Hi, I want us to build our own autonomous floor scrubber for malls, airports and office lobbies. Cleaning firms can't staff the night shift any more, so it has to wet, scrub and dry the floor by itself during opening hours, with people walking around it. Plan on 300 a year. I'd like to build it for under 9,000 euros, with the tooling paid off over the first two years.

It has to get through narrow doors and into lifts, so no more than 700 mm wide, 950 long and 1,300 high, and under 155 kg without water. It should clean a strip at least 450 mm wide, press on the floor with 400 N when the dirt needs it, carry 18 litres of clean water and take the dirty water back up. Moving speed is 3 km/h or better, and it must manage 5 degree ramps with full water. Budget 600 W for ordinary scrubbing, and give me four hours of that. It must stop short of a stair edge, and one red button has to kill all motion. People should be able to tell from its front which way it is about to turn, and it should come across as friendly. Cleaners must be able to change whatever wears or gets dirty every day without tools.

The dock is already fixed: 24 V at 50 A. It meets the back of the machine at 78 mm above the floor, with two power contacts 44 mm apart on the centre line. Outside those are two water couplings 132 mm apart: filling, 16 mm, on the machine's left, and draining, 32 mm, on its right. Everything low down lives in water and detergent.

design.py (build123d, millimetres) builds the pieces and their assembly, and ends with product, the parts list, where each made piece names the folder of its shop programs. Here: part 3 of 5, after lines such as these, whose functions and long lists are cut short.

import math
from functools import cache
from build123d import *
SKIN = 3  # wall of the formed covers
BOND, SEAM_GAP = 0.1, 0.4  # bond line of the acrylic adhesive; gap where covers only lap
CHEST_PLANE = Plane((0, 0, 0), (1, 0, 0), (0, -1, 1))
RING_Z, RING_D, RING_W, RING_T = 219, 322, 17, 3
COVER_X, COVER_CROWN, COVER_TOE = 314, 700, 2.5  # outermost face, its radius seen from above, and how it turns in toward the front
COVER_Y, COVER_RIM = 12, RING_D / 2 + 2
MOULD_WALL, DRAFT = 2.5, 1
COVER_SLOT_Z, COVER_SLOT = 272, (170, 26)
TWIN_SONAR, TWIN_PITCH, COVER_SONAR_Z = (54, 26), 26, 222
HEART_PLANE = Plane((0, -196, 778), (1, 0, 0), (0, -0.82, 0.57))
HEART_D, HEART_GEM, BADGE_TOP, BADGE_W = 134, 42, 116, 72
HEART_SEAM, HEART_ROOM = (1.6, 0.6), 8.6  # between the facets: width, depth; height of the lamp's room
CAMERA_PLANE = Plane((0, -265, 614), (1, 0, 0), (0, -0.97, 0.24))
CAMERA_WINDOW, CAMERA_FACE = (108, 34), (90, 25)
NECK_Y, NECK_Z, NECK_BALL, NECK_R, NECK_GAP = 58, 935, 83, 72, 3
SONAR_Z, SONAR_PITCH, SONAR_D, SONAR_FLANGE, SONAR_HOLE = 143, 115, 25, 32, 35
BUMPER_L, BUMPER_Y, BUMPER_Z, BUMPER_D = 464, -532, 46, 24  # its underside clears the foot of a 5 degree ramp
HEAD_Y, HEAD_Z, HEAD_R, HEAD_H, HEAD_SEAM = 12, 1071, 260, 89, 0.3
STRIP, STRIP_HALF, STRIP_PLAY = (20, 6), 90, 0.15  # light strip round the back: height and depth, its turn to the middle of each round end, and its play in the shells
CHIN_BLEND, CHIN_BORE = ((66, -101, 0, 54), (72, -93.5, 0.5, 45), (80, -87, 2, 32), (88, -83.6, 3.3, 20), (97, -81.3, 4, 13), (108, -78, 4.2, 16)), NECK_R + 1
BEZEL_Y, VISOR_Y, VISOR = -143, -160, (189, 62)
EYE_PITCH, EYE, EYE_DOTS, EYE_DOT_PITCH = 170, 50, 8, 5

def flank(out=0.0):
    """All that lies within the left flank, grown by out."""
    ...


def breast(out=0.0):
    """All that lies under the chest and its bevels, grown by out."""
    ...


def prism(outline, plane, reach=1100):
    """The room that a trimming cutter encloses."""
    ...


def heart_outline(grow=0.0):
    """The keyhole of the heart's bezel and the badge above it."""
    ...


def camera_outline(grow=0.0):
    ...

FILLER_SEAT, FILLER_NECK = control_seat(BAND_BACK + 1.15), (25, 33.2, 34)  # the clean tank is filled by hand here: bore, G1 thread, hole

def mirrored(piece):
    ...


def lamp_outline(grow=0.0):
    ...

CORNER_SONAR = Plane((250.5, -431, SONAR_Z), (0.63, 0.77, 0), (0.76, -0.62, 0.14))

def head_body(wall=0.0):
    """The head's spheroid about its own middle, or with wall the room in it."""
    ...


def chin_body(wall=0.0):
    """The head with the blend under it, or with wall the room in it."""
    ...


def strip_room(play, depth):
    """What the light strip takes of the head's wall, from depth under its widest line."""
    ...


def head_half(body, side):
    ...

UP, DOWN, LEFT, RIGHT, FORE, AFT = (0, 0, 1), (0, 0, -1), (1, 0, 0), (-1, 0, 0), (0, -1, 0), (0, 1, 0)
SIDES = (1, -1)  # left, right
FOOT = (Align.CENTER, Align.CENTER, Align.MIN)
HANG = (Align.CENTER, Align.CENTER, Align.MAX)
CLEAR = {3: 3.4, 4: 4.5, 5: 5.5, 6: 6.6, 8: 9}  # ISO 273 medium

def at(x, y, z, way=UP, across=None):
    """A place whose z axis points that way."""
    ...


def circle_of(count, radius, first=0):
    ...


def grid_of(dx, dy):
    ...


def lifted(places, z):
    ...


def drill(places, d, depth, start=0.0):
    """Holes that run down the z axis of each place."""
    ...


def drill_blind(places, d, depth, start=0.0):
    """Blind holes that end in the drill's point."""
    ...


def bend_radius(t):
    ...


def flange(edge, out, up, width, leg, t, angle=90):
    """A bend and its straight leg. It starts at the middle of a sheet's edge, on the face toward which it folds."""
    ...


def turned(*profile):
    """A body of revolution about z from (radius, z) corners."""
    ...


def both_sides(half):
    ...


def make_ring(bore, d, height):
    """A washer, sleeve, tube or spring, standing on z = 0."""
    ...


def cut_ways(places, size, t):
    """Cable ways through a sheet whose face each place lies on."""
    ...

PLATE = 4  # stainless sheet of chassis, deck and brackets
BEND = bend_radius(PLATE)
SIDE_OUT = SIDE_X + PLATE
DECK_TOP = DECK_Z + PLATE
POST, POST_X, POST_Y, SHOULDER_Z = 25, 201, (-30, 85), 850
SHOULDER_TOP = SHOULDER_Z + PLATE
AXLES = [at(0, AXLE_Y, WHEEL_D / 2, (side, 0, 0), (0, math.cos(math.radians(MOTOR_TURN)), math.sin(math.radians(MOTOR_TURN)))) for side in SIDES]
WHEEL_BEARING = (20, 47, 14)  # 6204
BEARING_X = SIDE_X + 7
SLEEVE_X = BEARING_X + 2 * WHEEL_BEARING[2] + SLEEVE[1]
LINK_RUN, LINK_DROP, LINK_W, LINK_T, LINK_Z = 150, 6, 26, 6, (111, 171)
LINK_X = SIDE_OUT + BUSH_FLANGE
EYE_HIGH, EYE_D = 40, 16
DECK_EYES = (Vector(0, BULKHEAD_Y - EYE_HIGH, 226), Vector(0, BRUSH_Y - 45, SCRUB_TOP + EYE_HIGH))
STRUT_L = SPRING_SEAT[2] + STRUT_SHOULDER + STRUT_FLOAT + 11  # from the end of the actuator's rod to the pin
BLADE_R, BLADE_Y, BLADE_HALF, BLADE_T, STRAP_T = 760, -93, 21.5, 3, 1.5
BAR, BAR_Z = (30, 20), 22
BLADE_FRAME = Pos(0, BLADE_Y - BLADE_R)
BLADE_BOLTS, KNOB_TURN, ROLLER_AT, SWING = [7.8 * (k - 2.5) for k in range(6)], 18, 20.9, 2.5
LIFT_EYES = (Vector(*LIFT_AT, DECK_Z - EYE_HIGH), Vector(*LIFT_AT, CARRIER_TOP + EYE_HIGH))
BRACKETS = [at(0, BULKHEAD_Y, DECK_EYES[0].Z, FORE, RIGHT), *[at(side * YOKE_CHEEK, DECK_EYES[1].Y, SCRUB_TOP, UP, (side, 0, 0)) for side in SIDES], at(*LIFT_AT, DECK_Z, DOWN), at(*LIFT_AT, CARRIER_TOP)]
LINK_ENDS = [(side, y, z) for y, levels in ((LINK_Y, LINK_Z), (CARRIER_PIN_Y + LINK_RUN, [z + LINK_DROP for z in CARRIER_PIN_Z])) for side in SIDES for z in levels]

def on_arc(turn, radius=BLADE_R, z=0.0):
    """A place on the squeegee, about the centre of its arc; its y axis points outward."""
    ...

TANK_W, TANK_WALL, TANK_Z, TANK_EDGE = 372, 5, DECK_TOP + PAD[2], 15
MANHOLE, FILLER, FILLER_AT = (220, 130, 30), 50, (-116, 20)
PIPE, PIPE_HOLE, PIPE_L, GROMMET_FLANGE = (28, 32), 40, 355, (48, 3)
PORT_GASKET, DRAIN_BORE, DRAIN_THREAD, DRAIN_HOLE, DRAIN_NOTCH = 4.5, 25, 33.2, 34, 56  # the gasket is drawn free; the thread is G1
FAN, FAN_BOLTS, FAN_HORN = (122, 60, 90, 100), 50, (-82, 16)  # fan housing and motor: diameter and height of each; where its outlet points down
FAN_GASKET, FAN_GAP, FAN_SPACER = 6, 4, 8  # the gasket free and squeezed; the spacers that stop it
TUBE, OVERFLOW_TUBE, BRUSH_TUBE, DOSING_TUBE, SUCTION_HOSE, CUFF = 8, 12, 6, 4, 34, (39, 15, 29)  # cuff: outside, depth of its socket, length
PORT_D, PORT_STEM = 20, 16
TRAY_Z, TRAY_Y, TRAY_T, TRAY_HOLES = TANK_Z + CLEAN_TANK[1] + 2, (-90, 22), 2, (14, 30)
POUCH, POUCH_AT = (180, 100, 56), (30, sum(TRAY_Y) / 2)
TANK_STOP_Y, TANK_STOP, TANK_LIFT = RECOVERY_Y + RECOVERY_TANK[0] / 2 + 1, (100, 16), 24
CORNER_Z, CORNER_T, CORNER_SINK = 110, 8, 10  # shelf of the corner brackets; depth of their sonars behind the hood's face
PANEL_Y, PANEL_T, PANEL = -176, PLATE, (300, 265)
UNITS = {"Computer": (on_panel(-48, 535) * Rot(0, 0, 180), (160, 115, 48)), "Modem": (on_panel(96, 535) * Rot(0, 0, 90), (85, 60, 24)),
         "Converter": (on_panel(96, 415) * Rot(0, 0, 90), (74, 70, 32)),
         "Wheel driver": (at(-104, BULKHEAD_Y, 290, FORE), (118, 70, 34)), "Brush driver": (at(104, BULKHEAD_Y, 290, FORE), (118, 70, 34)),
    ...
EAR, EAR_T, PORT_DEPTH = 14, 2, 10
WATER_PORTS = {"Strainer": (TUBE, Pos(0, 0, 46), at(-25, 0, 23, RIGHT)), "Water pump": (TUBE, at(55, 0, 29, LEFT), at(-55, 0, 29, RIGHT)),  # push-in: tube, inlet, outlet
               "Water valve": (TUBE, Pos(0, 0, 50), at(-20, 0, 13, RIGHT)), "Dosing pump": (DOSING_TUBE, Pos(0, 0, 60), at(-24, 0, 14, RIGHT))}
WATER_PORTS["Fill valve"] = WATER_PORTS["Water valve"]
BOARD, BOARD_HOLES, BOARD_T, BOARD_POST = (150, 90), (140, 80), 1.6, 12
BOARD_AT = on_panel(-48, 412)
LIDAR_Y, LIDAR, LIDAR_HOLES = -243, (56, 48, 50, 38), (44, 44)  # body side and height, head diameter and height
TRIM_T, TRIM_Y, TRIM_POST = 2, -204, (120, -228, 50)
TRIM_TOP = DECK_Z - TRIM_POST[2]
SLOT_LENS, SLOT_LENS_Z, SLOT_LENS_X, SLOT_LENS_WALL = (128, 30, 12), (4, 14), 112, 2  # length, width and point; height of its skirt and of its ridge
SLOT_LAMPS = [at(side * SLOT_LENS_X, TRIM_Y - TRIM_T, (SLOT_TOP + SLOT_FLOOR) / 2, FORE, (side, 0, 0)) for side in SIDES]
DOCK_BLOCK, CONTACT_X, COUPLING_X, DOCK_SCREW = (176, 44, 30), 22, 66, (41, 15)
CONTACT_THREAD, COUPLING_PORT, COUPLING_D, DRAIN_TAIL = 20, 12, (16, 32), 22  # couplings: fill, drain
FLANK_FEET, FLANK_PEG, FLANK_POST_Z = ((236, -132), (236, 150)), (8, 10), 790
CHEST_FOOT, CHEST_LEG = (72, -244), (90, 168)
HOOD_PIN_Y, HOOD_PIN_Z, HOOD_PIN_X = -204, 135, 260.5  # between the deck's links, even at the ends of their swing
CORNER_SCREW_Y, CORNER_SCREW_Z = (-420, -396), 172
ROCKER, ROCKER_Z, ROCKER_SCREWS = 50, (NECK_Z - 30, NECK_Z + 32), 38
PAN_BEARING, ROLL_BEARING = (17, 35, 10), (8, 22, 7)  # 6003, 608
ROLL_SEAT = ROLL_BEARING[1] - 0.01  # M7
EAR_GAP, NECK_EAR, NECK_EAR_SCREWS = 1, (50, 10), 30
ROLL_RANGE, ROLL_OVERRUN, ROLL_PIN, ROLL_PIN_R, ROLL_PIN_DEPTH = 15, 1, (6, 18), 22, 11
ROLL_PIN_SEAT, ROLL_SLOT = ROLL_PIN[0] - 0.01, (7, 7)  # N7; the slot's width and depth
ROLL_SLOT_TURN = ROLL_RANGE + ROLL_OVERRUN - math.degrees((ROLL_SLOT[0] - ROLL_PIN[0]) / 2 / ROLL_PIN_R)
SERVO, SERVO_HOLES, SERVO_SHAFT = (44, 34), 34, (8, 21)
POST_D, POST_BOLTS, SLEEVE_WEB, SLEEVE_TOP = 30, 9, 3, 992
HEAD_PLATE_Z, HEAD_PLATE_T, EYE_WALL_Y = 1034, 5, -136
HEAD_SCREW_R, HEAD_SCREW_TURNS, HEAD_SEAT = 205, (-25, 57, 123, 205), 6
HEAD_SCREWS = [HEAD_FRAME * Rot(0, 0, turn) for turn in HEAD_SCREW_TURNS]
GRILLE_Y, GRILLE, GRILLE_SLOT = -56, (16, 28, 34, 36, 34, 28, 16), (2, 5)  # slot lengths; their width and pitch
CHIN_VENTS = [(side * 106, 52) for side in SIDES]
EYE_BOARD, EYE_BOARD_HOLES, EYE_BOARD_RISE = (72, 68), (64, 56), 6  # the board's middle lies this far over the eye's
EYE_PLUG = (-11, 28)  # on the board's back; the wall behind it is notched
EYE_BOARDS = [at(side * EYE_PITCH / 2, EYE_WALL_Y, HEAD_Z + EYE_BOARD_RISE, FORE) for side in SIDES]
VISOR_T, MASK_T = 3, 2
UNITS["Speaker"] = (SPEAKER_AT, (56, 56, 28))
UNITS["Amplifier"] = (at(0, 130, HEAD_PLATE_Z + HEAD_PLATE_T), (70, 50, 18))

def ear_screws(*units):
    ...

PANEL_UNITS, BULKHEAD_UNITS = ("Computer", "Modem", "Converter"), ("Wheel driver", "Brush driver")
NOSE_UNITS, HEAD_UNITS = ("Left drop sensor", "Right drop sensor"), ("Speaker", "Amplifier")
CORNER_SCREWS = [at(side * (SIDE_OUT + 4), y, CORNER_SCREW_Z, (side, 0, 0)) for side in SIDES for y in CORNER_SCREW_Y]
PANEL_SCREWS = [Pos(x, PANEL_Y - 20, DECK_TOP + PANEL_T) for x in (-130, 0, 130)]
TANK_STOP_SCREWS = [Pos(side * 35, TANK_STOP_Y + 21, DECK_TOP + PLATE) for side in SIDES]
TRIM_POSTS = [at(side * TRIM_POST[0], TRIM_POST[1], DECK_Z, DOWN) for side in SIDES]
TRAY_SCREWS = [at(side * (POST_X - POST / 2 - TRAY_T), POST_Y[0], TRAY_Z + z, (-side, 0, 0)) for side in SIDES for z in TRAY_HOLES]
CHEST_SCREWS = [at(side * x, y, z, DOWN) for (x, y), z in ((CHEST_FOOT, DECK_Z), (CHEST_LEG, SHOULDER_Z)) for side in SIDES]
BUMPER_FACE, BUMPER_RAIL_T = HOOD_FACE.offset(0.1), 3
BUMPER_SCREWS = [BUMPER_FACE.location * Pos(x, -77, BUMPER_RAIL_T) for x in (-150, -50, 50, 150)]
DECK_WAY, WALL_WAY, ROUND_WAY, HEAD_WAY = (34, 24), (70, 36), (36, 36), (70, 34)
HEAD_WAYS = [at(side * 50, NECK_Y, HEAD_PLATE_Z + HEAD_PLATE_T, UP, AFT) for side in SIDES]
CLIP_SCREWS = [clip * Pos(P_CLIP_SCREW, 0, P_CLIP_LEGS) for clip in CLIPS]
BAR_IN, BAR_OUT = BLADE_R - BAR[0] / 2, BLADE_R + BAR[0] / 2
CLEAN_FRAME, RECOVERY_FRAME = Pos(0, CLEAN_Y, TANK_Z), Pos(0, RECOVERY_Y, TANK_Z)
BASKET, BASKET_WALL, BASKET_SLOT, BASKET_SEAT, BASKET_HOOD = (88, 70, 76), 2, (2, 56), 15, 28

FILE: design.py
def make_basket():
    """Sits on the suction pipe, whose top is z = 0. Its hood turns the jet into the box, and the slots keep the litter."""
    (length, width, deep), wall, r = BASKET, BASKET_WALL, PIPE[1] / 2 + 0.2
    near = r + wall
    with BuildPart() as basket:
        for inset, mode in ((0, Mode.ADD), (wall, Mode.SUBTRACT)):
            with BuildSketch(Plane.XY.offset(BASKET_HOOD - deep + inset)):
                with Locations((near + length / 2, 0)):
                    RectangleRounded(length - 2 * inset, width - 2 * inset, 8 - inset)
            extrude(amount=deep - inset, mode=mode)
        with BuildSketch(Plane.XY.offset(BASKET_HOOD)):  # the hood reaches over half of the box
            with Locations((near, 0)):
                Rectangle(length / 2, width - 2 * wall, align=(Align.MIN, Align.CENTER))
        extrude(amount=-wall)
        for radius, low, top, mode in ((near, -BASKET_SEAT, BASKET_HOOD, Mode.ADD), (PIPE[0] / 2, 0, BASKET_HOOD - wall, Mode.SUBTRACT)):
            with BuildSketch(Plane.XY.offset(low if mode == Mode.ADD else wall)):
                Circle(radius)
                Rectangle(near + wall, 2 * radius, align=(Align.MIN, Align.CENTER))
            extrude(amount=top - (low if mode == Mode.ADD else wall), mode=mode)
        drill([Pos()], 2 * r, BASKET_SEAT)
        drill([Pos(0, 0, wall)], PIPE[0], wall)
        with Locations(*[(near + 9 + 5 * k, 0, BASKET_HOOD - deep) for k in range(15)]):
            Box(*BASKET_SLOT, 2 * wall, mode=Mode.SUBTRACT)
    return basket.part


def make_float_valve():
    """A ball in a cage that rises against the air pipe's mouth."""
    with BuildPart() as valve:
        with Locations((0, 0, -25)):
            Cylinder(20, 45, align=FOOT)
        with Locations((22, 0, 10)):
            Box(44, 30, 20)
        with Locations((44, 0, -70)):
            Cylinder(23, 90, align=FOOT)
        drill([at(0, 0, -25, DOWN)], PIPE[1] + 0.1, 25)
        drill([at(0, 0, -25, DOWN)], PIPE[0], 42)
        drill([Pos(44, 0, 17)], 41, 84)
        with Locations((22, 0, 10)):
            Box(44, 24, 14, mode=Mode.SUBTRACT)
        with Locations(*[Pos(44, 0, -35) * Rot(0, 0, turn) for turn in (30, 90, 150)]):
            Box(47, 12, 54, mode=Mode.SUBTRACT)
        with Locations((44, 0, -48.5)):
            Sphere(19)
    return valve.part


def barb(hole):
    """The outside of a soft plug, drawn free: the tank's wall squeezes it, and its barb opens behind."""
    return (hole / 2 - 1, -12), (hole / 2 + 1, -TANK_WALL - 1), (hole / 2 + 0.3, -TANK_WALL), (hole / 2 + 0.3, 0)


INLET_WAY = at(0, 0, 22, (0, math.cos(math.radians(40)), math.sin(math.radians(40))))  # the filler's hose leaves the tank aft and upward
INLET_L, FILLER_L, FILLER_FLANGE = 45, 36, (46, 3)


def make_tank_inlet():
    bore = FILLER_NECK[0] / 2
    with BuildPart() as inlet:
        add(turned((0, -12), *barb(FILLER), (FILLER / 2 + 6, 0), (FILLER / 2 + 6, 3), (bore + 5, 3), (bore + 5, 40), (0, 40)))
        with Locations(INLET_WAY):
            Cylinder(bore + 3, INLET_L, align=FOOT)
        drill([Pos(0, 0, 36)], 2 * bore + 2, 48)
        drill([INLET_WAY], 2 * bore, INLET_L, -INLET_L)
    return inlet.part


def make_filler_neck():
    bore, r, (d, t) = FILLER_NECK[0] / 2, FILLER_NECK[1] / 2, FILLER_FLANGE
    return turned((bore, -FILLER_L), (bore + 3, -FILLER_L), (bore + 3, -14), (r, -14), (r, 0), (d / 2, 0), (d / 2 - 2, t), (bore, t))


def make_filler_cap():
    """Drawn free: the neck squeezes its plug."""
    bore = FILLER_NECK[0] / 2
    return turned((1, -10), (bore - 1, -10), (bore + 0.3, -8), (bore + 0.3, 0), (bore + 6, 0), (bore + 8, 3), (bore + 6, 5), (1, 5))


def make_port_seal():
    """Drawn free: stem and hole squeeze it by a fifth."""
    bore = PORT_STEM / 2 - 0.2
    return turned((bore, -12), *barb(PORT_D), (14, 0), (14, 2), (bore, 2))


def stem():
    """What a fitting has in its seal: a barb, the shank and a collar."""
    r = PORT_STEM / 2
    return (r - 0.5, -16), (r + 0.5, -12), (r, -12), (r, 2), (r + 4, 2), (r + 4, 4)


def make_tank_fitting(tube):
    return turned((tube / 2 - 1, -16), *stem(), (tube / 2 + 3, 4), (tube / 2 + 3, 14), (tube / 2, 14), (tube / 2, 2), (tube / 2 - 1, 2))


def make_level_switch():
    return turned((0, -55), (7.5, -55), *stem(), (6, 4), (6, 10), (0, 10))


TEE_L, TEE_BRANCH, FORK_PITCH = 28, 16, 13


def make_dosing_tee():
    """Its stem goes in the strainer's outlet; the chemical comes in by the branch."""
    with BuildPart() as tee:
        add(turned((0, -PORT_DEPTH), (TUBE / 2, -PORT_DEPTH), (TUBE / 2, 0), (7.5, 0), (7.5, TEE_L), (0, TEE_L)))
        with Locations(at(0, 0, TEE_L / 2, FORE)):
            Cylinder(5, TEE_BRANCH, align=FOOT)
        drill([Pos(0, 0, TEE_L)], TUBE - 2, TEE_L + PORT_DEPTH)
        drill([Pos(0, 0, TEE_L)], TUBE, PORT_DEPTH)
        drill([at(0, -TEE_BRANCH, TEE_L / 2, FORE)], DOSING_TUBE, TEE_BRANCH)
    return tee.part


def make_hose_fork():
    """Its stem goes in the valve's outlet; a tube runs from it to each brush."""
    with BuildPart() as fork:
        with BuildSketch():
            SlotCenterToCenter(FORK_PITCH, FORK_PITCH)
        extrude(amount=TEE_L)
        Cylinder(TUBE / 2, PORT_DEPTH, align=HANG)
        drill([Pos(0, 0, 8)], TUBE - 2, 8 + PORT_DEPTH)
        drill([at(FORK_PITCH / 2, 0, 8, LEFT)], BRUSH_TUBE - 2, FORK_PITCH)
        drill([Pos(side * FORK_PITCH / 2, 0, TEE_L) for side in SIDES], BRUSH_TUBE, TEE_L - 8)
    return fork.part


def make_tank_stop():
    """Keeps the recovery tank on its seals; the tank lifts over it."""
    foot = DECK_TOP + PLATE + BEND
    with BuildPart() as stop:
        with BuildSketch(Plane.XZ.offset(-TANK_STOP_Y)):
            with Locations((0, foot)):
                Rectangle(*TANK_STOP, align=(Align.CENTER, Align.MIN))
            fillet(vertices().group_by(Axis.Y)[-1], 8)
        extrude(amount=-PLATE)
        add(flange((0, TANK_STOP_Y + PLATE, foot), DOWN, AFT, TANK_STOP[0], 20, PLATE))
        drill(TANK_STOP_SCREWS, CLEAR[4], PLATE)
    return stop.part


def make_suction_motor():
    """Two-stage bypass fan over its motor; the inlet is on top, and a hose takes the damp air from the outlet down to the floor."""
    fan, fan_h, motor, motor_h = FAN
    with BuildPart() as unit:
        add(turned((0, -20), (18, -20), (18, 0), (fan / 2 - 4, 0), (fan / 2, -4), (fan / 2, -fan_h), (motor / 2, -fan_h), (motor / 2, -fan_h - motor_h + 8), (motor / 2 - 8, -fan_h - motor_h), (0, -fan_h - motor_h)))
        with BuildSketch(Plane.XY.offset(-10)):  # tangential outlet
            with Locations(FAN_HORN):
                Circle(PIPE[1] / 2)
                Rectangle(-FAN_HORN[0] / 2, PIPE[1], align=(Align.MIN, Align.CENTER))
        extrude(amount=-36)
        with Locations((*FAN_HORN, -10)):
            Cylinder(PIPE[1] / 2, fan_h, align=HANG)
        drill([at(*FAN_HORN, -10 - fan_h, DOWN)], PIPE[0], fan_h - 4)
        drill(circle_of(3, FAN_BOLTS, 30), 5, 12)
    return unit.part


def make_fan_gasket():
    """Closed-cell foam, drawn free: the motor squeezes it by a third, and seats on its spacers."""
    with BuildPart() as gasket:
        add(make_ring(PIPE[0], FAN[0] - 4, FAN_GASKET))
        drill([Pos(0, 0, FAN_GASKET) * hole for hole in circle_of(3, FAN_BOLTS, 30)], FAN_SPACER + 0.5, FAN_GASKET)
    return gasket.part


def make_fan_collar():
    return make_ring(FAN[2] - 3, FAN[0], 60)


def make_pouch_tray():
    """Keeps the clean tank from tipping, and carries the chemical."""
    edge = POST_X - POST / 2 - TRAY_T - bend_radius(TRAY_T)
    with BuildPart() as tray:
        with Locations((0, sum(TRAY_Y) / 2, TRAY_Z)):
            Box(2 * edge, TRAY_Y[1] - TRAY_Y[0], TRAY_T, align=FOOT)
        for side in SIDES:
            add(flange((side * edge, sum(TRAY_Y) / 2, TRAY_Z + TRAY_T), (side, 0, 0), UP, TRAY_Y[1] - TRAY_Y[0], 48, TRAY_T))
        add(flange((0, TRAY_Y[1], TRAY_Z), AFT, DOWN, 200, 28, TRAY_T))  # stands between the tanks
        add(flange((0, TRAY_Y[0], TRAY_Z + TRAY_T), FORE, UP, 200, 14, TRAY_T))
        drill([CLEAN_FRAME * Pos(*FILLER_AT, TRAY_Z + TRAY_T - TANK_Z)], FILLER + 16, TRAY_T)
        drill(TRAY_SCREWS, CLEAR[5], TRAY_T)
    return tray.part


def make_pouch():
    with BuildPart() as pouch:
        Box(*POUCH, align=FOOT)
        fillet(pouch.edges(), 14)
        with Locations(at(POUCH[0] / 2 - 2, 0, POUCH[2] / 2, LEFT)):
            Cylinder(7, 18, align=FOOT)
        drill([at(POUCH[0] / 2 + 16, 0, POUCH[2] / 2, LEFT)], DOSING_TUBE, PORT_DEPTH)
    return pouch.part


# ---------------------------------------------------------------- electrics
def make_unit(name):
    """A bought unit on a base plate with two ears: finned, round or plain."""
    w, h, d = UNITS[name][1]
    with BuildPart() as unit:
        with BuildSketch():
            RectangleRounded(w + 2 * EAR, min(h, 30), 4)
            with GridLocations(w + EAR, 0, 2, 1):
                Circle(CLEAR[4] / 2, mode=Mode.SUBTRACT)
        extrude(amount=EAR_T)
        if name in ("Water pump", "Strainer"):
            Box(0.4 * w, h, d, align=FOOT)
            with Locations(at(0, 0, d / 2, LEFT)):
                Cylinder(min(h, d) / 2 - 2, w)
        elif name in ("Contactor", "Isolator", "Rear sonar", "Water valve", "Fill valve", "Dosing pump", "Speaker"):
            Box(w, h, 0.4 * d, align=FOOT)
            Cylinder(min(w, h) / 2 - 2, d, align=FOOT)
        else:
            with BuildSketch():
                RectangleRounded(w, h, 3)
            extrude(amount=d)
        if name in ("Computer", "Converter", "Charge diode", *BULKHEAD_UNITS):
            with Locations((0, 0, d)), GridLocations(10, 0, w // 10 - 1, 1):
                Box(6, h, 16, mode=Mode.SUBTRACT)
        if name == "Speaker":
            with Locations((0, 0, d)):
                Cone(6, w / 2 - 6, 9, align=HANG, mode=Mode.SUBTRACT)
        if name.endswith("drop sensor"):  # window toward the floor
            drill([Pos(0, 0, d)], 9, 1)
        if name == "Rear sonar":
            drill([Pos(0, 0, d)], SONAR_D, 1)
        if name == "Isolator":  # the knob's grip
            with Locations((0, 0, d)), GridLocations(w, 0, 2, 1):
                Box(w - 12, h, 16, mode=Mode.SUBTRACT)
        if name in WATER_PORTS:
            drill(WATER_PORTS[name][1:], WATER_PORTS[name][0], PORT_DEPTH)
        if name != "Strainer":
            with Locations((0, -h / 2, 0.2 * d + 2)):  # keyed socket or terminals
                Box(min(0.5 * w, 40), 12, 8, mode=Mode.SUBTRACT)
    return unit.part

def make_electronics_panel():
    foot = DECK_TOP + PANEL_T + bend_radius(PANEL_T)
    with BuildPart() as panel:
        with BuildSketch(Plane.XZ.offset(-PANEL_Y)):
            with Locations((0, foot)):
                Rectangle(*PANEL, align=(Align.CENTER, Align.MIN))
            fillet(vertices().group_by(Axis.Y)[-1], 12)
        extrude(amount=-PANEL_T)
        add(flange((0, PANEL_Y, foot), DOWN, FORE, PANEL[0], 26, PANEL_T))
        drill(PANEL_SCREWS, CLEAR[4], PANEL_T)
        drill(ear_screws(*PANEL_UNITS), 4, 8)
        drill([BOARD_AT * hole for hole in grid_of(*BOARD_HOLES)], 3, PANEL_T)
    return panel.part


def bare_board(size, holes):
    with BuildPart() as board:
        with BuildSketch():
            Rectangle(*size)
            with GridLocations(*holes, 2, 2):
                Circle(1.6, mode=Mode.SUBTRACT)
        extrude(amount=BOARD_T)
    return board.part


def make_control_board():
    return bare_board(BOARD, BOARD_HOLES)


def make_eye_board():
    return bare_board(EYE_BOARD, EYE_BOARD_HOLES)


def make_lidar():
    """Hangs upside down, with its window in the slot."""
    side, high, d, head = LIDAR
    with BuildPart() as lidar:
        with BuildSketch():
            RectangleRounded(side, side, 5)
        extrude(amount=-high)
        add(turned((0, -high), (d / 2, -high), (d / 2, -high - 10), (d / 2 - 4, -high - head + 3), (d / 2 - 7, -high - head), (0, -high - head)))
        drill([Pos(k * LIDAR_HOLES[0] / 2, 0) for k in SIDES], 4, 9)
    return lidar.part


def make_slot_trim():
    """Roof and back wall of the lidar's slot."""
    edge, half = TRIM_Y - TRIM_T - bend_radius(TRIM_T), 208
    with BuildPart() as trim:
        with BuildSketch(Plane.XY.offset(TRIM_TOP)):
            with BuildLine():
                Polyline((-half, edge - 7), (-half, edge), (half, edge), (half, edge - 7))
                ThreePointArc((half, edge - 7), (0, -277), (-half, edge - 7))
            make_face()
            with Locations((0, LIDAR_Y)):
                Circle(LIDAR[2] / 2 + 1, mode=Mode.SUBTRACT)
        extrude(amount=-TRIM_T)
        add(flange((0, edge, TRIM_TOP - TRIM_T), AFT, DOWN, 2 * half, 42, TRIM_T))
        drill(TRIM_POSTS, CLEAR[4], 60, -55)
        drill(CHEST_SCREWS[:2], 12, 60, -55)  # ways for the screws of the chest
        drill(SLOT_LAMPS, 5, TRIM_T)
    return trim.part


def slot_lens_body(wall=0.0):
    """The lens, or with wall the room in it: a skirt, and five facets that rise to a ridge."""
    (length, width, point), (skirt, high) = SLOT_LENS, SLOT_LENS_Z
    ridge = width / 2 - 1.5
    mitre = math.tan(math.atan2(high - skirt, ridge) / 2)
    knee = skirt - wall * (1 - mitre) / (1 + mitre)
    with BuildPart() as body:
        for z, inset in ((0, wall), (knee, wall + knee * math.tan(math.radians(2 * DRAFT))), (high - wall, ridge + wall * mitre)):
            tip, side = inset * math.hypot(point, width / 2) / (width / 2) - length / 2, width / 2 - inset
            half = [(tip + point * side / (width / 2), side), (length / 2 - inset, side)]
            with BuildSketch(Plane.XY.offset(z)):
                Polygon((tip, 0), *[(x, -y) for x, y in half], *half[::-1], align=None)
        loft(ruled=True)
    return body.part


def make_slot_lens():
    """An amber running lamp on each side of the lidar, pointed toward it."""
    with BuildPart() as lens:
        add(slot_lens_body())
        add(slot_lens_body(SLOT_LENS_WALL), mode=Mode.SUBTRACT)
    return lens.part


def make_slot_lamp():
    with BuildPart() as bar:
        with BuildSketch():
            RectangleRounded(100, 10, 2)
        extrude(amount=3)
    return bar.part


def make_dock_block():
    with BuildPart() as block:
        Box(*DOCK_BLOCK, align=FOOT)
        drill([Pos(side * CONTACT_X, 0, DOCK_BLOCK[2]) for side in SIDES], 8.4, DOCK_BLOCK[2])
        for side, d in zip(SIDES, COUPLING_D):
            drill([Pos(side * COUPLING_X, 0, DOCK_BLOCK[2])], d + 0.1, DOCK_BLOCK[2])
        drill_blind([at(side * DOCK_SCREW[0], DOCK_SCREW[1], 0, DOWN) for side in SIDES], 5, 20)
    return block.part


def make_charge_contact():
    """One nut holds it in the block; a second clamps the lead's lug."""
    end = -DOCK_BLOCK[2] - CONTACT_THREAD + 2
    relief = end + CONTACT_THREAD
    return turned((0, end), (3.3, end), (4, end + 0.7), (4, relief), (3.1, relief), (3.1, relief + 3), (4, relief + 3), (4, 0), (11, 0), (11, 3), (10, 4), (0, 4))


def make_fill_coupling():
    """The tube leaves its tail toward +x."""
    port = -DOCK_BLOCK[2] - COUPLING_PORT
    with BuildPart() as coupling:
        add(turned((0, port - 8), (8, port - 8), (8, 0), (11, 0), (11, 3), (5, 3), (5, port - 6), (0, port - 6)))
        drill([at(8, 0, port, LEFT)], TUBE, 7)
    return coupling.part


def make_drain_coupling():
    bore, r, end = DRAIN_BORE / 2, COUPLING_D[1] / 2, -DOCK_BLOCK[2] - DRAIN_TAIL
    return turned((bore, end), (r, end), (r, 0), (r + 4, 0), (r + 4, 3), (bore, 3))


# ---------------------------------------------------------------- fittings of the covers
BLOCK_WALL, BOSS, INSERT_HOLE = 2, (13, 13), (6, 11)


def span(x, y, z):
    """The box between these ends."""
    return Solid.make_box(x[1] - x[0], y[1] - y[0], z[1] - z[0], Plane((x[0], y[0], z[0])))


def bonding_block(body, pad, webs, seats=()):
    """A pad that follows the inside of a cover, with its webs and a boss for an insert under each seat."""
    with BuildPart() as block:
        add(pad)
        add(body(-SKIN - BOND - BLOCK_WALL), mode=Mode.SUBTRACT)
        add(webs)
        if seats:
            with Locations(*seats):
                Cylinder(BOSS[0] / 2, BOSS[1], align=HANG)
            drill(seats, *INSERT_HOLE)
        add(body(-SKIN - BOND), mode=Mode.INTERSECT)
    return block.part


@cache
def flank_foot(k):
    """Its peg drops into the top deck: with one screw out, the flank lifts off."""
    (x, y), z = FLANK_FEET[k], DECK_TOP
    webs = [span((x, 320), (y - 14, y + 14), (z, z + 2.5)), Pos(x, y, z) * Rot(90, 0, 0) * Solid.extrude(Face(Wire.make_polygon([(0, 0, -1), (84, 0, -1), (84, 36, -1), (28, 36, -1), (0, 12, -1)])), (0, 0, 2))]
    r, long = FLANK_PEG[0] / 2, FLANK_PEG[1]
    peg = Pos(x, y, z) * turned((0, -long), (r - 1.5, -long), (r, 3 - long), (r, 0), (BOSS[0] / 2, 0), (BOSS[0] / 2, 12), (0, 12))
    return bonding_block(flank, span((x, 320), (y - 14, y + 14), (z, z + 36)), [*webs, peg])


def make_left_front_foot():
    return flank_foot(0)


def make_right_front_foot():
    return mirrored(flank_foot(0))


def make_left_rear_foot():
    return flank_foot(1)


def make_right_rear_foot():
    return mirrored(flank_foot(1))


@cache
def make_left_post_block():
    x, y, z = POST_X + POST / 2, POST_Y[1], FLANK_POST_Z
    webs = [span((x, 300), (y - 12, y + 12), (z - 1, z + 1)), span((x, 300), (y - 1, y + 1), (z - 16, z + 16))]
    return bonding_block(flank, span((x, 300), (y - 20, y + 16), (z - 20, z + 20)), webs, [at(x, y, z, RIGHT)])


def make_right_post_block():
    return mirrored(make_left_post_block())


def make_chest_foot():
    (x, y), z = CHEST_FOOT, DECK_TOP
    webs = [web for side in SIDES for web in (span((side * x - 12, side * x + 12), (-300, y), (z, z + 2.5)), span((side * x - 1, side * x + 1), (-300, y), (z, z + 12)))]
    return bonding_block(breast, span((-x - 14, x + 14), (-300, y), (z, z + 30)), webs, [screw * Pos(0, 0, -PLATE) for screw in CHEST_SCREWS[:2]])


@cache
def make_left_chest_leg():
    """Stands on the shoulder plate."""
    (x, y), z = CHEST_LEG, (SHOULDER_TOP, 980)
    webs = [span((x - 1, x + 1), (y - 10, y + 10), z), span((x - 8, x + 8), (y - 1, y + 1), z)]
    return bonding_block(breast, span((x - 14, x + 14), (y - 14, y + 14), z), webs, [at(x, y, SHOULDER_TOP, DOWN)])


def make_right_chest_leg():
    return mirrored(make_left_chest_leg())


def make_key_switch():
    with BuildPart() as lock:
        add(turned((0, -42), (11, -42), (11, 0), (15, 0), (15, 6), (11, 12), (0, 12)))
        with Locations((0, 0, 12)):
            Box(2.5, 9, 10, align=HANG, mode=Mode.SUBTRACT)
    return lock.part


def make_reset_button():
    return turned((0, -42), (11, -42), (11, 0), (15, 0), (15, 8), (12, 8), (12, 6.5), (0, 6.5))


@cache
def make_left_corner_bracket():
    """Holds a sonar behind the hood's corner, and under it a drop sensor ahead of the wheel's track."""
    seat, (front, rear) = CORNER_SONAR.offset(-CORNER_SINK), (CORNER_SCREW_Y[0] - 10, CORNER_SCREW_Y[1] + 10)
    with BuildPart() as bracket:
        with BuildSketch(seat):
            with Locations((0, 18)):
                Rectangle(36, 52, align=(Align.CENTER, Align.MAX))
            fillet(vertices().group_by(Axis.Y)[-1], 14)
            Circle(SONAR_D / 2 + 0.05, mode=Mode.SUBTRACT)
        extrude(amount=-4)
        split(bisect_by=Plane.XY.offset(CORNER_Z + 1))
        with BuildSketch(Plane.XY.offset(CORNER_Z)):
            Polygon((SIDE_OUT, rear), (SIDE_OUT, front), (211, -458), (236, -444), (258, -416), (258, -408), (210, rear), align=None)
            with Locations((205, -405)):  # the sensor's lead
                Circle(6, mode=Mode.SUBTRACT)
        extrude(amount=CORNER_T)
        add(span((SIDE_OUT, SIDE_OUT + 4), (front, rear), (CORNER_Z, CORNER_SCREW_Z + 10)))
        drill(CORNER_SCREWS[:2], CLEAR[4], 4)
        drill(lifted(ear_screws(NOSE_UNITS[0]), -EAR_T), 5, 6.5)
    return bracket.part


def make_right_corner_bracket():
    return mirrored(make_left_corner_bracket())


def make_stop_button():
    """22 mm panel hole; the contact block clips on below."""
    return turned((0, -42), (11, -42), (11, 0), (15, 0), (15, 10), (10, 10), (10, 17), (20, 17), (20, 24), (15, 29), (0, 31))


HEART_PROUD, HEART_SINK = 0.6, 11


@cache
def heart_dish(wall=0.0):
    """The hollow round the heart, or with wall the body behind it."""
    r = HEART_D / 2 + wall
    with BuildPart() as dish:
        with BuildSketch(Plane.XZ):
            Polygon((0, -HEART_SINK - wall), (r - 19, -HEART_SINK - wall), (r + 1, 13), (r + 1, 30), (0, 30), align=None)
            fillet(vertices().group_by(Axis.Y)[0].sort_by(Axis.X)[-1], MOULD_WALL + wall)
        revolve(axis=Axis.Z)
    return HEART_PLANE * dish.part


def make_heart_bezel():
    """Fills the chest's keyhole."""
    with BuildPart() as bezel:
        add(prism(heart_outline(-BOND), CHEST_PLANE.offset(600), 200))
        add(breast(HEART_PROUD - MOULD_WALL) - heart_dish(MOULD_WALL), mode=Mode.SUBTRACT)
        add(breast(HEART_PROUD), mode=Mode.INTERSECT)
        add(heart_dish(), mode=Mode.SUBTRACT)
        with Locations(HEART_PLANE.offset(-HEART_SINK - MOULD_WALL).location):
            Cone(30.4, 31, MOULD_WALL, align=FOOT, mode=Mode.SUBTRACT)
        fillet(bezel.edges().sort_by_distance(HEART_PLANE.from_local_coords((2 * MOULD_WALL - HEART_D / 2, 0, -1)))[0], MOULD_WALL / 2)  # behind the dish's rim
    return bezel.part


def make_heart():
    """A lit touch button; a seam runs between its facets and round its table."""
    (seam, deep), rim, table, cos = HEART_SEAM, (7, 0.3), (12, 11), math.cos(math.pi / 6)
    outer, inner = ((HEART_GEM - inset) * cos for _, inset in (rim, table))

    def facet(gap, sink):
        corners = [(side * (y / 2 - gap) / cos, y) for side, y in ((1, inner + gap), (1, outer - gap), (-1, outer - gap), (-1, inner + gap))]
        return Wire.make_polygon([(x, y, rim[0] + (table[0] - rim[0]) * (outer - y) / (outer - inner) - sink) for x, y in corners])
    with BuildPart() as gem:
        for mode, rows in ((Mode.ADD, ((0, 0), (rim[0] - deep, rim[1]), (table[0] - deep, table[1]))), (Mode.ADD, ((table[0] - deep, table[1] + seam / 4), (table[0], table[1] + seam / 2))),
                           (Mode.SUBTRACT, ((0, 3.3), (4.8, 3.6), (HEART_ROOM, 11.8)))):
            for z, inset in rows:
                with BuildSketch(Plane.XY.offset(z)):
                    RegularPolygon(HEART_GEM - inset, 6)
            loft(ruled=True, mode=mode)
        with PolarLocations(0, 6):
            add(Solid.make_loft([facet(seam / 4, deep + 0.1), facet(seam / 2, 0)], ruled=True))
    return gem.part


CAMERA_SINK, CAMERA_DEPTH, CAMERA_HOLES = 5, 25, 45


def make_camera_surround():
    with BuildPart() as surround:
        layer = lambda grow, out: (prism(camera_outline(grow), CHEST_PLANE.offset(540), 200) & breast(out)).solid()
        add([layer(6, -SKIN - BOND), layer(-0.3, 0.4)])  # the flange is bonded behind the chest
        add(breast(-SKIN - BOND - 1.6), mode=Mode.SUBTRACT)
        for wall, mode in ((1.5, Mode.ADD), (0, Mode.SUBTRACT)):
            with BuildPart(mode=mode):
                for z, grow in ((-CAMERA_SINK, 0.6), (3, 14)):  # bevel round the camera
                    with BuildSketch(CAMERA_PLANE.offset(z)):
                        SlotOverall(*(size + grow + 2 * wall for size in CAMERA_FACE))
                loft()
                with BuildSketch(CAMERA_PLANE.offset(-CAMERA_SINK)):
                    SlotOverall(*(size + 0.6 + 2 * wall for size in CAMERA_FACE))
                extrude(amount=-CAMERA_DEPTH - 2 * wall)
                if wall:
                    add(breast(-1), mode=Mode.INTERSECT)
        drill(CAMERA_SCREWS, CLEAR[3], 4)
        drill([CAMERA_PLANE.location], 14, 40)
    return surround.part


CAMERA_SCREWS = [CAMERA_PLANE.location * at(side * CAMERA_HOLES / 2, 0, -CAMERA_SINK - CAMERA_DEPTH - 3, DOWN) for side in SIDES]


def make_camera():
    with BuildPart() as camera:
        with BuildSketch():
            SlotOverall(*CAMERA_FACE)
        extrude(amount=-CAMERA_DEPTH)
        for x, d in ((-34, 9), (-16, 14), (16, 9), (32, 9)):  # lenses and projector
            drill([Pos(x, 0)], d, 1)
        drill([at(side * CAMERA_HOLES / 2, 0, -CAMERA_DEPTH, DOWN) for side in SIDES], 3, 5)
    return camera.part


@cache
def make_left_lens():
    with BuildPart() as lens:
        add(prism(lamp_outline(), Plane.YZ.offset(180), 120))
        add(flank(), mode=Mode.INTERSECT)
        add(flank(-MOULD_WALL), mode=Mode.SUBTRACT)
    return lens.part


def make_right_lens():
    return mirrored(make_left_lens())


def make_lamp():
    with BuildPart() as lamp:
        Box(40, 16, 6, align=HANG)
    return lamp.part


def make_twin_sonar():
    with BuildPart() as sonar:
        with BuildSketch():
            SlotOverall(*TWIN_SONAR)
        extrude(amount=-14)
        with GridLocations(TWIN_PITCH, 0, 2, 1):
            Cylinder(10, 1.5, align=HANG, mode=Mode.SUBTRACT)
            Cylinder(8, 1.5, align=HANG)
    return sonar.part


def make_sonar():
    r = SONAR_D / 2 - 0.05
    return turned((0, -20), (r, -20), (r, 0), (SONAR_FLANGE / 2, 0), (SONAR_FLANGE / 2 - 1, 2.5), (r, 2.5), (r - 1, 1.5), (0, 1.5))


@cache
def crowned(depth):
    """All that lies depth or more behind the wheel cover's face, whose middle is the origin."""
    with BuildPart() as body:
        with Locations(at(0, 0, -COVER_CROWN, AFT, DOWN)):
            Cylinder(COVER_CROWN - depth, 400)
    return body.part


RING_R = (RING_D / 2 - RING_W, RING_D / 2)
COVER_SLOT_AT, COVER_SONAR_AT = (0, COVER_SLOT_Z - RING_Z), (0, COVER_SONAR_Z - RING_Z)


def cover_layer(inner, outer, front, rear, draft=DRAFT):
    """A ring between two depths under the face; it narrows with depth."""
    lean = 60 * math.tan(math.radians(draft))
    with BuildPart() as layer:
        add(turned((inner - lean / 12 if inner else 0, 5), (outer + lean / 12, 5), (outer - lean, -60), (inner + lean if inner else 0, -60)))
        add(crowned(front), mode=Mode.INTERSECT)
        add(crowned(rear), mode=Mode.SUBTRACT)
    return layer.part


def cover_slot(wall=0.0):
    with BuildPart() as slot:
        with BuildSketch(Plane.XY.offset(-1 if wall else 1)):
            with Locations(COVER_SLOT_AT):
                SlotOverall(*(size + 1.2 + 2 * wall for size in COVER_SLOT), rotation=90)
        extrude(amount=-3 - wall if wall else -5, taper=3)
    return slot.part


@cache
def cover_recesses():
    """The seat of the light ring, the channel of the LED strip, and the sensor's slot."""
    return [cover_layer(RING_R[0] - 1.3, RING_R[1] + 0.4, -1, RING_T + BOND), cover_layer(RING_R[0] + 0.3, RING_R[1] - 1.3, 1, 8), cover_slot()]


def make_wheel_cover():
    """A crowned disc; the channel round its rim holds the LED strip and the light ring."""
    with BuildPart() as cover:
        add([cover_layer(0, RING_R[0] - 2, 0, MOULD_WALL), cover_layer(RING_R[0] - 3.2, COVER_RIM, 0, 8 + MOULD_WALL)])
        fillet(cover.edges().sort_by_distance((0, RING_R[0] - 4, -MOULD_WALL))[0], MOULD_WALL / 2)
        add(cover_slot(MOULD_WALL))
        add(cover_recesses(), mode=Mode.SUBTRACT)
        with BuildSketch():
            with Locations(COVER_SONAR_AT):
                SlotOverall(*(size + 2 * BOND for size in TWIN_SONAR), rotation=90)
        extrude(amount=-10, mode=Mode.SUBTRACT)
        drill([Pos(0, RING_D / 2 - RING_W / 2, -7)], 5, 5)  # for the strip's lead
    return cover.part


def make_light_ring():
    with BuildPart() as ring:
        thicken(cover_layer(*RING_R, 0, RING_T, 0).faces().filter_by(lambda face: face.area > 10000).sort_by(Axis.Z)[-1], amount=-RING_T)
    return ring.part


def make_ring_strip():
    return cover_layer(RING_R[0] + 4, RING_R[1] - 4, 6, 8, 0)


def make_hood_pin():
    length = HOOD_PIN_X - SIDE_OUT
    with BuildPart() as pin:
        add(turned((0, 0), (6, 0), (6, length - 1), (5, length), (0, length)))
        drill_blind([Pos(0, 0, length), at(0, 0, 0, DOWN)], 5, 14)
    return pin.part


BUMPER_ROOT = BUMPER_Y + BUMPER_D - 1  # back of the rubber


@cache
def rail_section():
    """Seen from the side: a leg that lies on the hood, and a slot for the rubber's foot."""
    lean = [tuple(BUMPER_FACE.from_local_coords((0, y, z)))[1:] for y, z in ((-98, 0), (-71, 0), (-71, BUMPER_RAIL_T), (-85, BUMPER_RAIL_T))]
    y, z = BUMPER_ROOT, BUMPER_Z
    return [(round(a, 2), round(b, 2)) for a, b in (*lean, (y, z + 11), (y, z + 3), (y + 1.8, z + 3), (y + 1.8, z + 6), (y + 4.4, z + 6), (y + 4.4, z - 6),
                                                    (y + 1.8, z - 6), (y + 1.8, z - 3), (y, z - 3), (y, z - 10), (y + 6.2, z - 10))]


def make_bumper_rail():
    with BuildPart() as rail:
        with BuildSketch(Plane.YZ):
            Polygon(*rail_section(), align=None)
        extrude(amount=BUMPER_L / 2, both=True)
        drill(BUMPER_SCREWS, CLEAR[4], BUMPER_RAIL_T + 1)
    return rail.part


@cache
def bumper_section():
    y, z, r = BUMPER_ROOT, BUMPER_Z, BUMPER_D / 2 - 1
    with BuildSketch() as section:
        with BuildLine():
            ThreePointArc((BUMPER_Y + r, z + r), (BUMPER_Y, z), (BUMPER_Y + r, z - r))
            foot = [(y, r), (y, 3), (y + 1.8, 3), (y + 1.8, 6), (y + 4.4, 6)]
            Polyline((BUMPER_Y + r, z + r), *[(a, z + b) for a, b in foot], *[(a, z - b) for a, b in foot[::-1]], (BUMPER_Y + r, z - r))
        make_face()
        with Locations((BUMPER_Y + r, z)):
            Circle(7, mode=Mode.SUBTRACT)
    return section.sketch


def make_bumper():
    with BuildPart() as rubber:
        with BuildSketch(Plane.YZ):
            add(bumper_section())
        extrude(amount=BUMPER_L / 2, both=True)
    return rubber.part


def make_bumper_switch():
    with BuildPart() as strip:
        Cylinder(7, BUMPER_L)
    return strip.part


# ---------------------------------------------------------------- neck and head
def make_neck_ear():
    """The roll axis is z; the plate stands on the shoulder plate with its edge at -y."""
    w, t = NECK_EAR
    with BuildPart() as ear:
        with BuildSketch():
            with Locations((0, SHOULDER_TOP - NECK_Z)):
                Rectangle(w, NECK_Z - SHOULDER_TOP + w / 2, align=(Align.CENTER, Align.MIN))
        extrude(amount=t)
        drill([at(0, 0, 0, DOWN)], ROLL_SEAT, ROLL_BEARING[2])
        Hole(9)
        with BuildSketch():
            SlotArc(Edge.make_circle(ROLL_PIN_R, Plane.XY, 270 - ROLL_SLOT_TURN, 270 + ROLL_SLOT_TURN), ROLL_SLOT[0])
        extrude(amount=ROLL_SLOT[1], mode=Mode.SUBTRACT)
        drill([Pos(0, 0, t) * hole for hole in grid_of(SERVO_HOLES, SERVO_HOLES)], 3, t)
        drill_blind([at(side * NECK_EAR_SCREWS / 2, SHOULDER_TOP - NECK_Z, t / 2, FORE) for side in SIDES], 5, 16)
    return ear.part


PAN_SEAT = ROCKER_Z[1] - 2 * PAN_BEARING[2] - NECK_Z
GRUB_Y, PAN_GRUB_Z, PAN_FOOT, SHAFT_FLAT = ROCKER / 2 - 5, -19, -27, 3.5
# A pin through the post swings in two pockets under the pan bearings, and stops a head that is turned by hand just past the controller's range
PAN_RANGE, PAN_OVERRUN, STOP_PIN, STOP_PIN_Z, STOP_POCKET_D = 45, 3, (6, 30), 5.5, 34
PAN_STOP, STOP_FLOOR = PAN_RANGE + PAN_OVERRUN, STOP_PIN_Z - STOP_PIN[0] / 2 - 0.5


def make_rocker():
    """Rolls on its two trunnions and holds the pan bearings; the roll axis is y."""
    low, top = (z - NECK_Z for z in ROCKER_Z)
    with BuildPart() as block:
        with Locations((0, 0, low)):
            Box(ROCKER, ROCKER, top - low, align=FOOT)
        drill([Pos(0, 0, top)], PAN_BEARING[1], top - PAN_SEAT)
        Hole(12.5)
        with BuildSketch(Plane.XY.offset(STOP_FLOOR)):
            reach = (STOP_POCKET_D - STOP_PIN[0]) / 2
            for side in SIDES:
                SlotArc(Edge.make_circle(reach, Plane.XY.rotated((0, 0, side * 90)), 90 - PAN_STOP, 90 + PAN_STOP), STOP_PIN[0])
                Rectangle(2 * reach, STOP_PIN[0], rotation=side * PAN_STOP)
        extrude(amount=PAN_SEAT - STOP_FLOOR, mode=Mode.SUBTRACT)
        drill([at(0, side * ROCKER / 2, 0, (0, side, 0)) for side in SIDES], ROLL_BEARING[0], ROCKER / 2)
        drill([at(0, ROCKER / 2, -ROLL_PIN_R, AFT)], ROLL_PIN_SEAT, ROCKER)
        drill([at(ROCKER / 2, side * GRUB_Y, 0, LEFT) for side in SIDES], 4, ROCKER / 2)
        drill([at(ROCKER / 2, 0, PAN_GRUB_Z, LEFT)], 5.5, ROCKER / 2)  # the key reaches the post's set screw
        drill_blind([Pos(0, 0, top) * hole for hole in grid_of(ROCKER_SCREWS, ROCKER_SCREWS)], 4, 13)
        drill_blind([hole * at(0, 0, low, DOWN) for hole in grid_of(SERVO_HOLES, SERVO_HOLES)], 3, 11)
    return block.part


def make_neck_post():
    r, top, end = PAN_BEARING[0] / 2, ROCKER_Z[1] - NECK_Z, HEAD_PLATE_Z - NECK_Z
    with BuildPart() as post:
        add(turned((0, PAN_FOOT), (r - 0.5, PAN_FOOT), (r, PAN_FOOT + 0.5), (r, PAN_SEAT - 1.1), (8.1, PAN_SEAT - 1.1), (8.1, PAN_SEAT), (r, PAN_SEAT), (r, top), (11, top), (11, top + 1),
                   (POST_D / 2, top + 1), (POST_D / 2, end - 0.5), (POST_D / 2 - 0.5, end), (0, end)))
        drill_blind([at(0, 0, PAN_FOOT, DOWN)], SERVO_SHAFT[0], SERVO_SHAFT[1])
        drill([at(r, 0, PAN_GRUB_Z, LEFT)], 4, r)
        drill([at(r, 0, STOP_PIN_Z, LEFT)], STOP_PIN[0], 2 * r)
        drill_blind([Pos(0, 0, end) * hole for hole in circle_of(3, POST_BOLTS, 90)], 4, 14)
    return post.part


def make_stop_pin(d, length):
    with BuildPart() as pin:
        Cylinder(d / 2, length, align=FOOT)
        chamfer(pin.edges().filter_by(GeomType.CIRCLE), 0.6)
    return pin.part


CIRCLIP_T, CIRCLIP_LUG, CIRCLIP_B, CIRCLIP_HOLE, CIRCLIP_WIDE, CIRCLIP_GROOVE, CIRCLIP_GAP = 1, 3.8, 2.3, 1.7, 3.4, 16.2, 3.3  # DIN 471 17 x 1


def make_post_clip():
    inner = CIRCLIP_GROOVE / 2  # it sits on the groove's floor
    across = CIRCLIP_GAP / 2 + CIRCLIP_WIDE / 2  # from the middle to a plier hole
    with BuildPart() as ring:
        with BuildSketch() as flat:
            with Locations((0, 0.2 * CIRCLIP_B)):
                Circle(inner + 0.8 * CIRCLIP_B)  # off centre: the ring thins towards its lugs
            with Locations((-across, -0.6 * inner), (across, -0.6 * inner)):
                Rectangle(CIRCLIP_WIDE, inner + CIRCLIP_LUG, align=(Align.CENTER, Align.MAX))
            Circle(inner + CIRCLIP_LUG, mode=Mode.INTERSECT)
            Circle(inner, mode=Mode.SUBTRACT)
            Rectangle(CIRCLIP_GAP, inner + 2 * CIRCLIP_LUG, align=(Align.CENTER, Align.MAX), mode=Mode.SUBTRACT)
            fillet(flat.vertices(), 0.15 * CIRCLIP_B)
            down = math.sqrt((inner + CIRCLIP_LUG - CIRCLIP_HOLE) ** 2 - across**2)
            with Locations((-across, -down), (across, -down)):
                Circle(CIRCLIP_HOLE / 2, mode=Mode.SUBTRACT)  # for the pliers
        extrude(amount=CIRCLIP_T)
    return ring.part


def make_servo():
    side, depth = SERVO
    with BuildPart() as case:
        with BuildSketch():
            RectangleRounded(side, side, 5)
        extrude(amount=-depth)
        drill([Pos()], 16.1, 10)
        corners = [hole * at(0, 0, -depth, DOWN) for hole in grid_of(SERVO_HOLES, SERVO_HOLES)]
        drill(corners, CLEAR[3], depth)
        drill(corners, 6, 6)
        with Locations((side / 2, 0, -depth / 2)):  # socket
            Box(10, 12, 6, mode=Mode.SUBTRACT)
    return case.part


def make_servo_shaft():
    with BuildPart() as shaft:
        Cylinder(SERVO_SHAFT[0] / 2 - 0.01, SERVO_SHAFT[1], align=FOOT)
        with Locations((SHAFT_FLAT, 0, 8)):
            Box(2, 10, SERVO_SHAFT[1], align=(Align.MIN, Align.CENTER, Align.MIN), mode=Mode.SUBTRACT)
        Cylinder(8, 10, align=HANG)
    return shaft.part


def make_trunnion():
    with BuildPart() as pin:
        Cylinder(ROLL_BEARING[0] / 2, 20, align=FOOT)
    return pin.part


SLEEVE_SKIRT, SLEEVE_DISH = 24, (33, 45)  # depth under the ball's middle; radius of the web's flat, and height of its rim


@cache
def sleeve_room():
    """The room under the neck sleeve."""
    (flat, rim), web, ball, lean = SLEEVE_DISH, ROCKER_Z[1] - NECK_Z, NECK_BALL - MOULD_WALL, math.tan(math.radians(DRAFT))
    with BuildPart() as room:
        with BuildSketch(Plane.XZ):
            with BuildLine():
                edge = (math.sqrt(ball ** 2 - rim ** 2), rim)
                Polyline(edge, (flat, web), (0, web), (0, -SLEEVE_SKIRT), (ball + SLEEVE_SKIRT * lean, -SLEEVE_SKIRT), (ball, 1))
                RadiusArc((ball, 1), edge, -ball)
            make_face()
            fillet(vertices().sort_by(Axis.Y)[-1], MOULD_WALL / 2)
        revolve(axis=Axis.Z)
    return room.part


def make_neck_sleeve():
    """A ball that rolls in the chest's opening, and a collar on which the head pans."""
    (flat, rim), web, top, lean = SLEEVE_DISH, ROCKER_Z[1] - NECK_Z + SLEEVE_WEB, SLEEVE_TOP - NECK_Z, math.tan(math.radians(DRAFT))
    waist, lip = (NECK_R, math.sqrt(NECK_BALL ** 2 - NECK_R ** 2)), NECK_R - MOULD_WALL
    with BuildPart() as neck:
        with BuildSketch(Plane.XZ):
            with BuildLine():
                Polyline(waist, (NECK_R - 0.3, top), (lip, top))
                FilletPolyline((lip, top), (lip - 0.2, rim + SLEEVE_WEB), (flat, web), radius=MOULD_WALL / 2)
                Polyline((flat, web), (0, web), (0, -SLEEVE_SKIRT), (NECK_BALL + SLEEVE_SKIRT * lean, -SLEEVE_SKIRT), (NECK_BALL, 1))
                RadiusArc((NECK_BALL, 1), waist, -NECK_BALL)
            make_face()
        revolve(axis=Axis.Z)
        add(sleeve_room(), mode=Mode.SUBTRACT)
        drill([Pos(0, 0, web) * hole for hole in grid_of(ROCKER_SCREWS, ROCKER_SCREWS)], CLEAR[4], SLEEVE_WEB)
        drill([Pos(0, 0, web)], POST_D + 1, SLEEVE_WEB)
        with Locations(*[(side * 50, 0, web - SLEEVE_WEB) for side in SIDES]):  # cable ways
            Cone(14, 14.6, 20, align=FOOT, mode=Mode.SUBTRACT)
    return neck.part


def make_upper_shell():
    return head_half(head_body, 1)


@cache
def chin_openings():
    with BuildSketch() as openings:
        with Locations((0, NECK_Y - HEAD_Y)):
            Circle(CHIN_BORE)
        for k, length in enumerate(GRILLE):
            with Locations((0, GRILLE_Y - HEAD_Y + (k - 3) * GRILLE_SLOT[1])):
                SlotOverall(length, GRILLE_SLOT[0] + 0.2)
    return openings.sketch


CHIN_HOLES = [(Rot(0, 0, turn) * Pos(HEAD_SCREW_R, 0), 8.5) for turn in HEAD_SCREW_TURNS] + [(Pos(x, y), 3.5) for x, y in CHIN_VENTS]


def make_lower_shell():
    with BuildPart() as shell:
        add(head_half(chin_body, -1))
        for opening in chin_openings().faces():
            add(prism(opening, Plane.XY.offset(-HEAD_H - 20), HEAD_H / 2 + 20), mode=Mode.SUBTRACT)
        for place, d in CHIN_HOLES:
            drill([place], d, HEAD_H)
    return shell.part


def head_inside(out):
    return head_body(-out)


def head_post(d, low, top):
    return Solid.make_cylinder(d / 2, top - low, Plane((HEAD_SCREW_R, 0, low), (1, 1, 0)))


def make_head_socket():
    """Bonded in the lower shell; the screw's head sits deep in it."""
    top = HEAD_PLATE_Z - HEAD_Z
    with BuildPart() as socket:
        add(bonding_block(head_inside, head_post(28, -70, top), [head_post(13, -70, top)]))
        drill([Pos(HEAD_SCREW_R, 0)], CLEAR[4], HEAD_H)
        drill([Pos(HEAD_SCREW_R, 0, top - HEAD_SEAT)], 8.5, 40)
    return socket.part


def make_head_pillar():
    foot = HEAD_PLATE_Z + HEAD_PLATE_T - HEAD_Z
    with BuildPart() as pillar:
        add(bonding_block(head_inside, head_post(28, 20, 70), [head_post(10, foot, 70)]))
        drill([at(HEAD_SCREW_R, 0, foot, DOWN)], 5, 10)
    return pillar.part


HEAD_BOLTS = [screw * at(HEAD_SCREW_R, 0, HEAD_PLATE_Z - HEAD_Z - HEAD_SEAT, DOWN) for screw in HEAD_SCREWS]
PLATE_SCREWS = [Pos(0, NECK_Y, HEAD_PLATE_Z + HEAD_PLATE_T) * hole for hole in circle_of(3, POST_BOLTS, 90)]
EYE_POSTS = [board * hole for board in EYE_BOARDS for hole in grid_of(*EYE_BOARD_HOLES)]


def make_head_plate():
    edge = EYE_WALL_Y + HEAD_PLATE_T + bend_radius(HEAD_PLATE_T)
    with BuildPart() as plate:
        with BuildSketch(Plane.XY.offset(HEAD_PLATE_Z)):
            with BuildLine():
                half = [(128, edge), (200, -92), (200, -58), (110, 20), (128, 198), (95, 198), (50, 162)]
                FilletPolyline(*both_sides(half), radius=8)
                Line(half[0], (-128, edge))
            make_face()
        extrude(amount=HEAD_PLATE_T)
        cut_ways(HEAD_WAYS, HEAD_WAY, HEAD_PLATE_T)
        add(flange((0, edge, HEAD_PLATE_Z + HEAD_PLATE_T), FORE, UP, 256, 69, HEAD_PLATE_T))
        with Locations(*[board * Pos(*EYE_PLUG) for board in EYE_BOARDS]):
            Box(20, 24, HEAD_PLATE_T, align=HANG, mode=Mode.SUBTRACT)
        drill(EYE_POSTS, 3, HEAD_PLATE_T)
        drill(HEAD_BOLTS + PLATE_SCREWS, CLEAR[4], 12)
        drill(ear_screws(*HEAD_UNITS) + CLIP_SCREWS[3:], 4, 8)
    return plate.part


FACE_FRAME = at(0, BEZEL_Y, HEAD_Z, FORE)
FACE_DEPTH = BEZEL_Y - VISOR_Y
VISOR_SEAT = FACE_DEPTH - VISOR_T - MASK_T - 2 * BOND

def make_bezel():
    """Rounds the head off toward the visor; four pegs find it in the shells."""
    cut = math.sqrt(1 - ((BEZEL_Y - HEAD_Y) / HEAD_R) ** 2)
    a, b, ledge, wall = HEAD_R * cut, HEAD_H * cut, VISOR_SEAT - MOULD_WALL, MOULD_WALL

    def ovals(*rows):
        return Solid.make_loft([Wire(Edge.make_ellipse(*size, Plane.XY.offset(z))) for z, *size in rows])
    with BuildPart() as bezel:
        add(ovals((BOND / 2, a, b), (0.6 * FACE_DEPTH, a - 6, b - 2.5), (FACE_DEPTH + 1, VISOR[0] + 3, VISOR[1] + 2.5)))
        with BuildPart(mode=Mode.SUBTRACT):
            add(ovals((0, a - 3, b - wall), (ledge, a - 8, b - wall - 2), (ledge + 3, a - 11, b - wall - 3.2)))
            add(ovals((ledge, VISOR[0] + 2.3, VISOR[1] + 1.8), (FACE_DEPTH, VISOR[0] + 2.5, VISOR[1] + 2)), mode=Mode.SUBTRACT)
        add(ovals((VISOR_SEAT, VISOR[0] + 0.2, VISOR[1] + 0.2), (FACE_DEPTH + 2, VISOR[0] + 0.4, VISOR[1] + 0.4)), mode=Mode.SUBTRACT)
        add(ovals((0, VISOR[0] - 4.5, VISOR[1] - 4.5), (FACE_DEPTH, VISOR[0] - 4, VISOR[1] - 4)), mode=Mode.SUBTRACT)
        with Locations(*[Pos(0, 0, ledge + 3.5) * peg for peg in grid_of(320, 78)]):
            Cone(1.2, 1.7, ledge + 8.5, align=HANG)
    return bezel.part


def make_visor():
    with BuildPart() as visor:
        with BuildSketch():
            Ellipse(*VISOR)
        extrude(amount=VISOR_T)
    return visor.part


def eye_shape(grow=0.0):
    with BuildSketch() as eye:
        RectangleRounded(0.86 * EYE + 2 * grow, 0.86 * EYE + 2 * grow, 13 + grow, rotation=45)
    return eye.sketch


def make_eye_mask():
    """Hides all behind the visor but the two fields of LEDs."""
    with BuildPart() as mask:
        with BuildSketch():
            Ellipse(*VISOR)
            with GridLocations(EYE_PITCH, 0, 2, 1):
                add(eye_shape(0.1), mode=Mode.SUBTRACT)
        extrude(amount=MASK_T)
    return mask.part


def make_head_strip():
    """Its face lies flush with the shells."""
    with BuildPart() as strip:
        add(strip_room(0, STRIP[1]))
        add(head_body(), mode=Mode.INTERSECT)
    return strip.part


# ---------------------------------------------------------------- where each copy stands
HERE = [Pos()]
LINK_PINS = [at(side * (LINK_X + LINK_T + 0.1), y, z, (side, 0, 0)) for side, y, z in LINK_ENDS]
LUG_PINS = [at(side * (LINK_X - 0.1), y - LINK_RUN, z - LINK_DROP, (-side, 0, 0)) for side, y, z in LINK_ENDS]
EYE_PINS = [bracket * at(EYE_D / 2 + 0.1, 0, EYE_HIGH, LEFT) for bracket in (BRACKETS[0], *BRACKETS[3:])]
STRUT_PIN = BRACKETS[1] * at(PLATE / 2 + 0.1, 0, EYE_HIGH, LEFT)
DECK_AXIS = (DECK_EYES[1] - DECK_EYES[0]).normalized()
DECK_ACTUATOR, DECK_LENGTH = at(*DECK_EYES[0], tuple(DECK_AXIS)), (DECK_EYES[1] - DECK_EYES[0]).length - STRUT_L
STRUT = DECK_ACTUATOR * Pos(0, 0, DECK_LENGTH)
LIFT_ACTUATOR, LIFT_LENGTH = at(*LIFT_EYES[0], DOWN), (LIFT_EYES[1] - LIFT_EYES[0]).length
WHEEL_BEARINGS = [axle * Pos(0, 0, z) for axle in AXLES for z in (BEARING_X, SLEEVE_X - WHEEL_BEARING[2])]
BLADE_SCREWS = [BLADE_FRAME * on_arc(turn, BAR_IN - BLADE_T - STRAP_T, BAR_Z + BAR[1] / 2) * at(0, 0, 0, FORE) for turn in BLADE_BOLTS]
BLADE_GRIP = BAR[0] + 2 * (BLADE_T + STRAP_T)
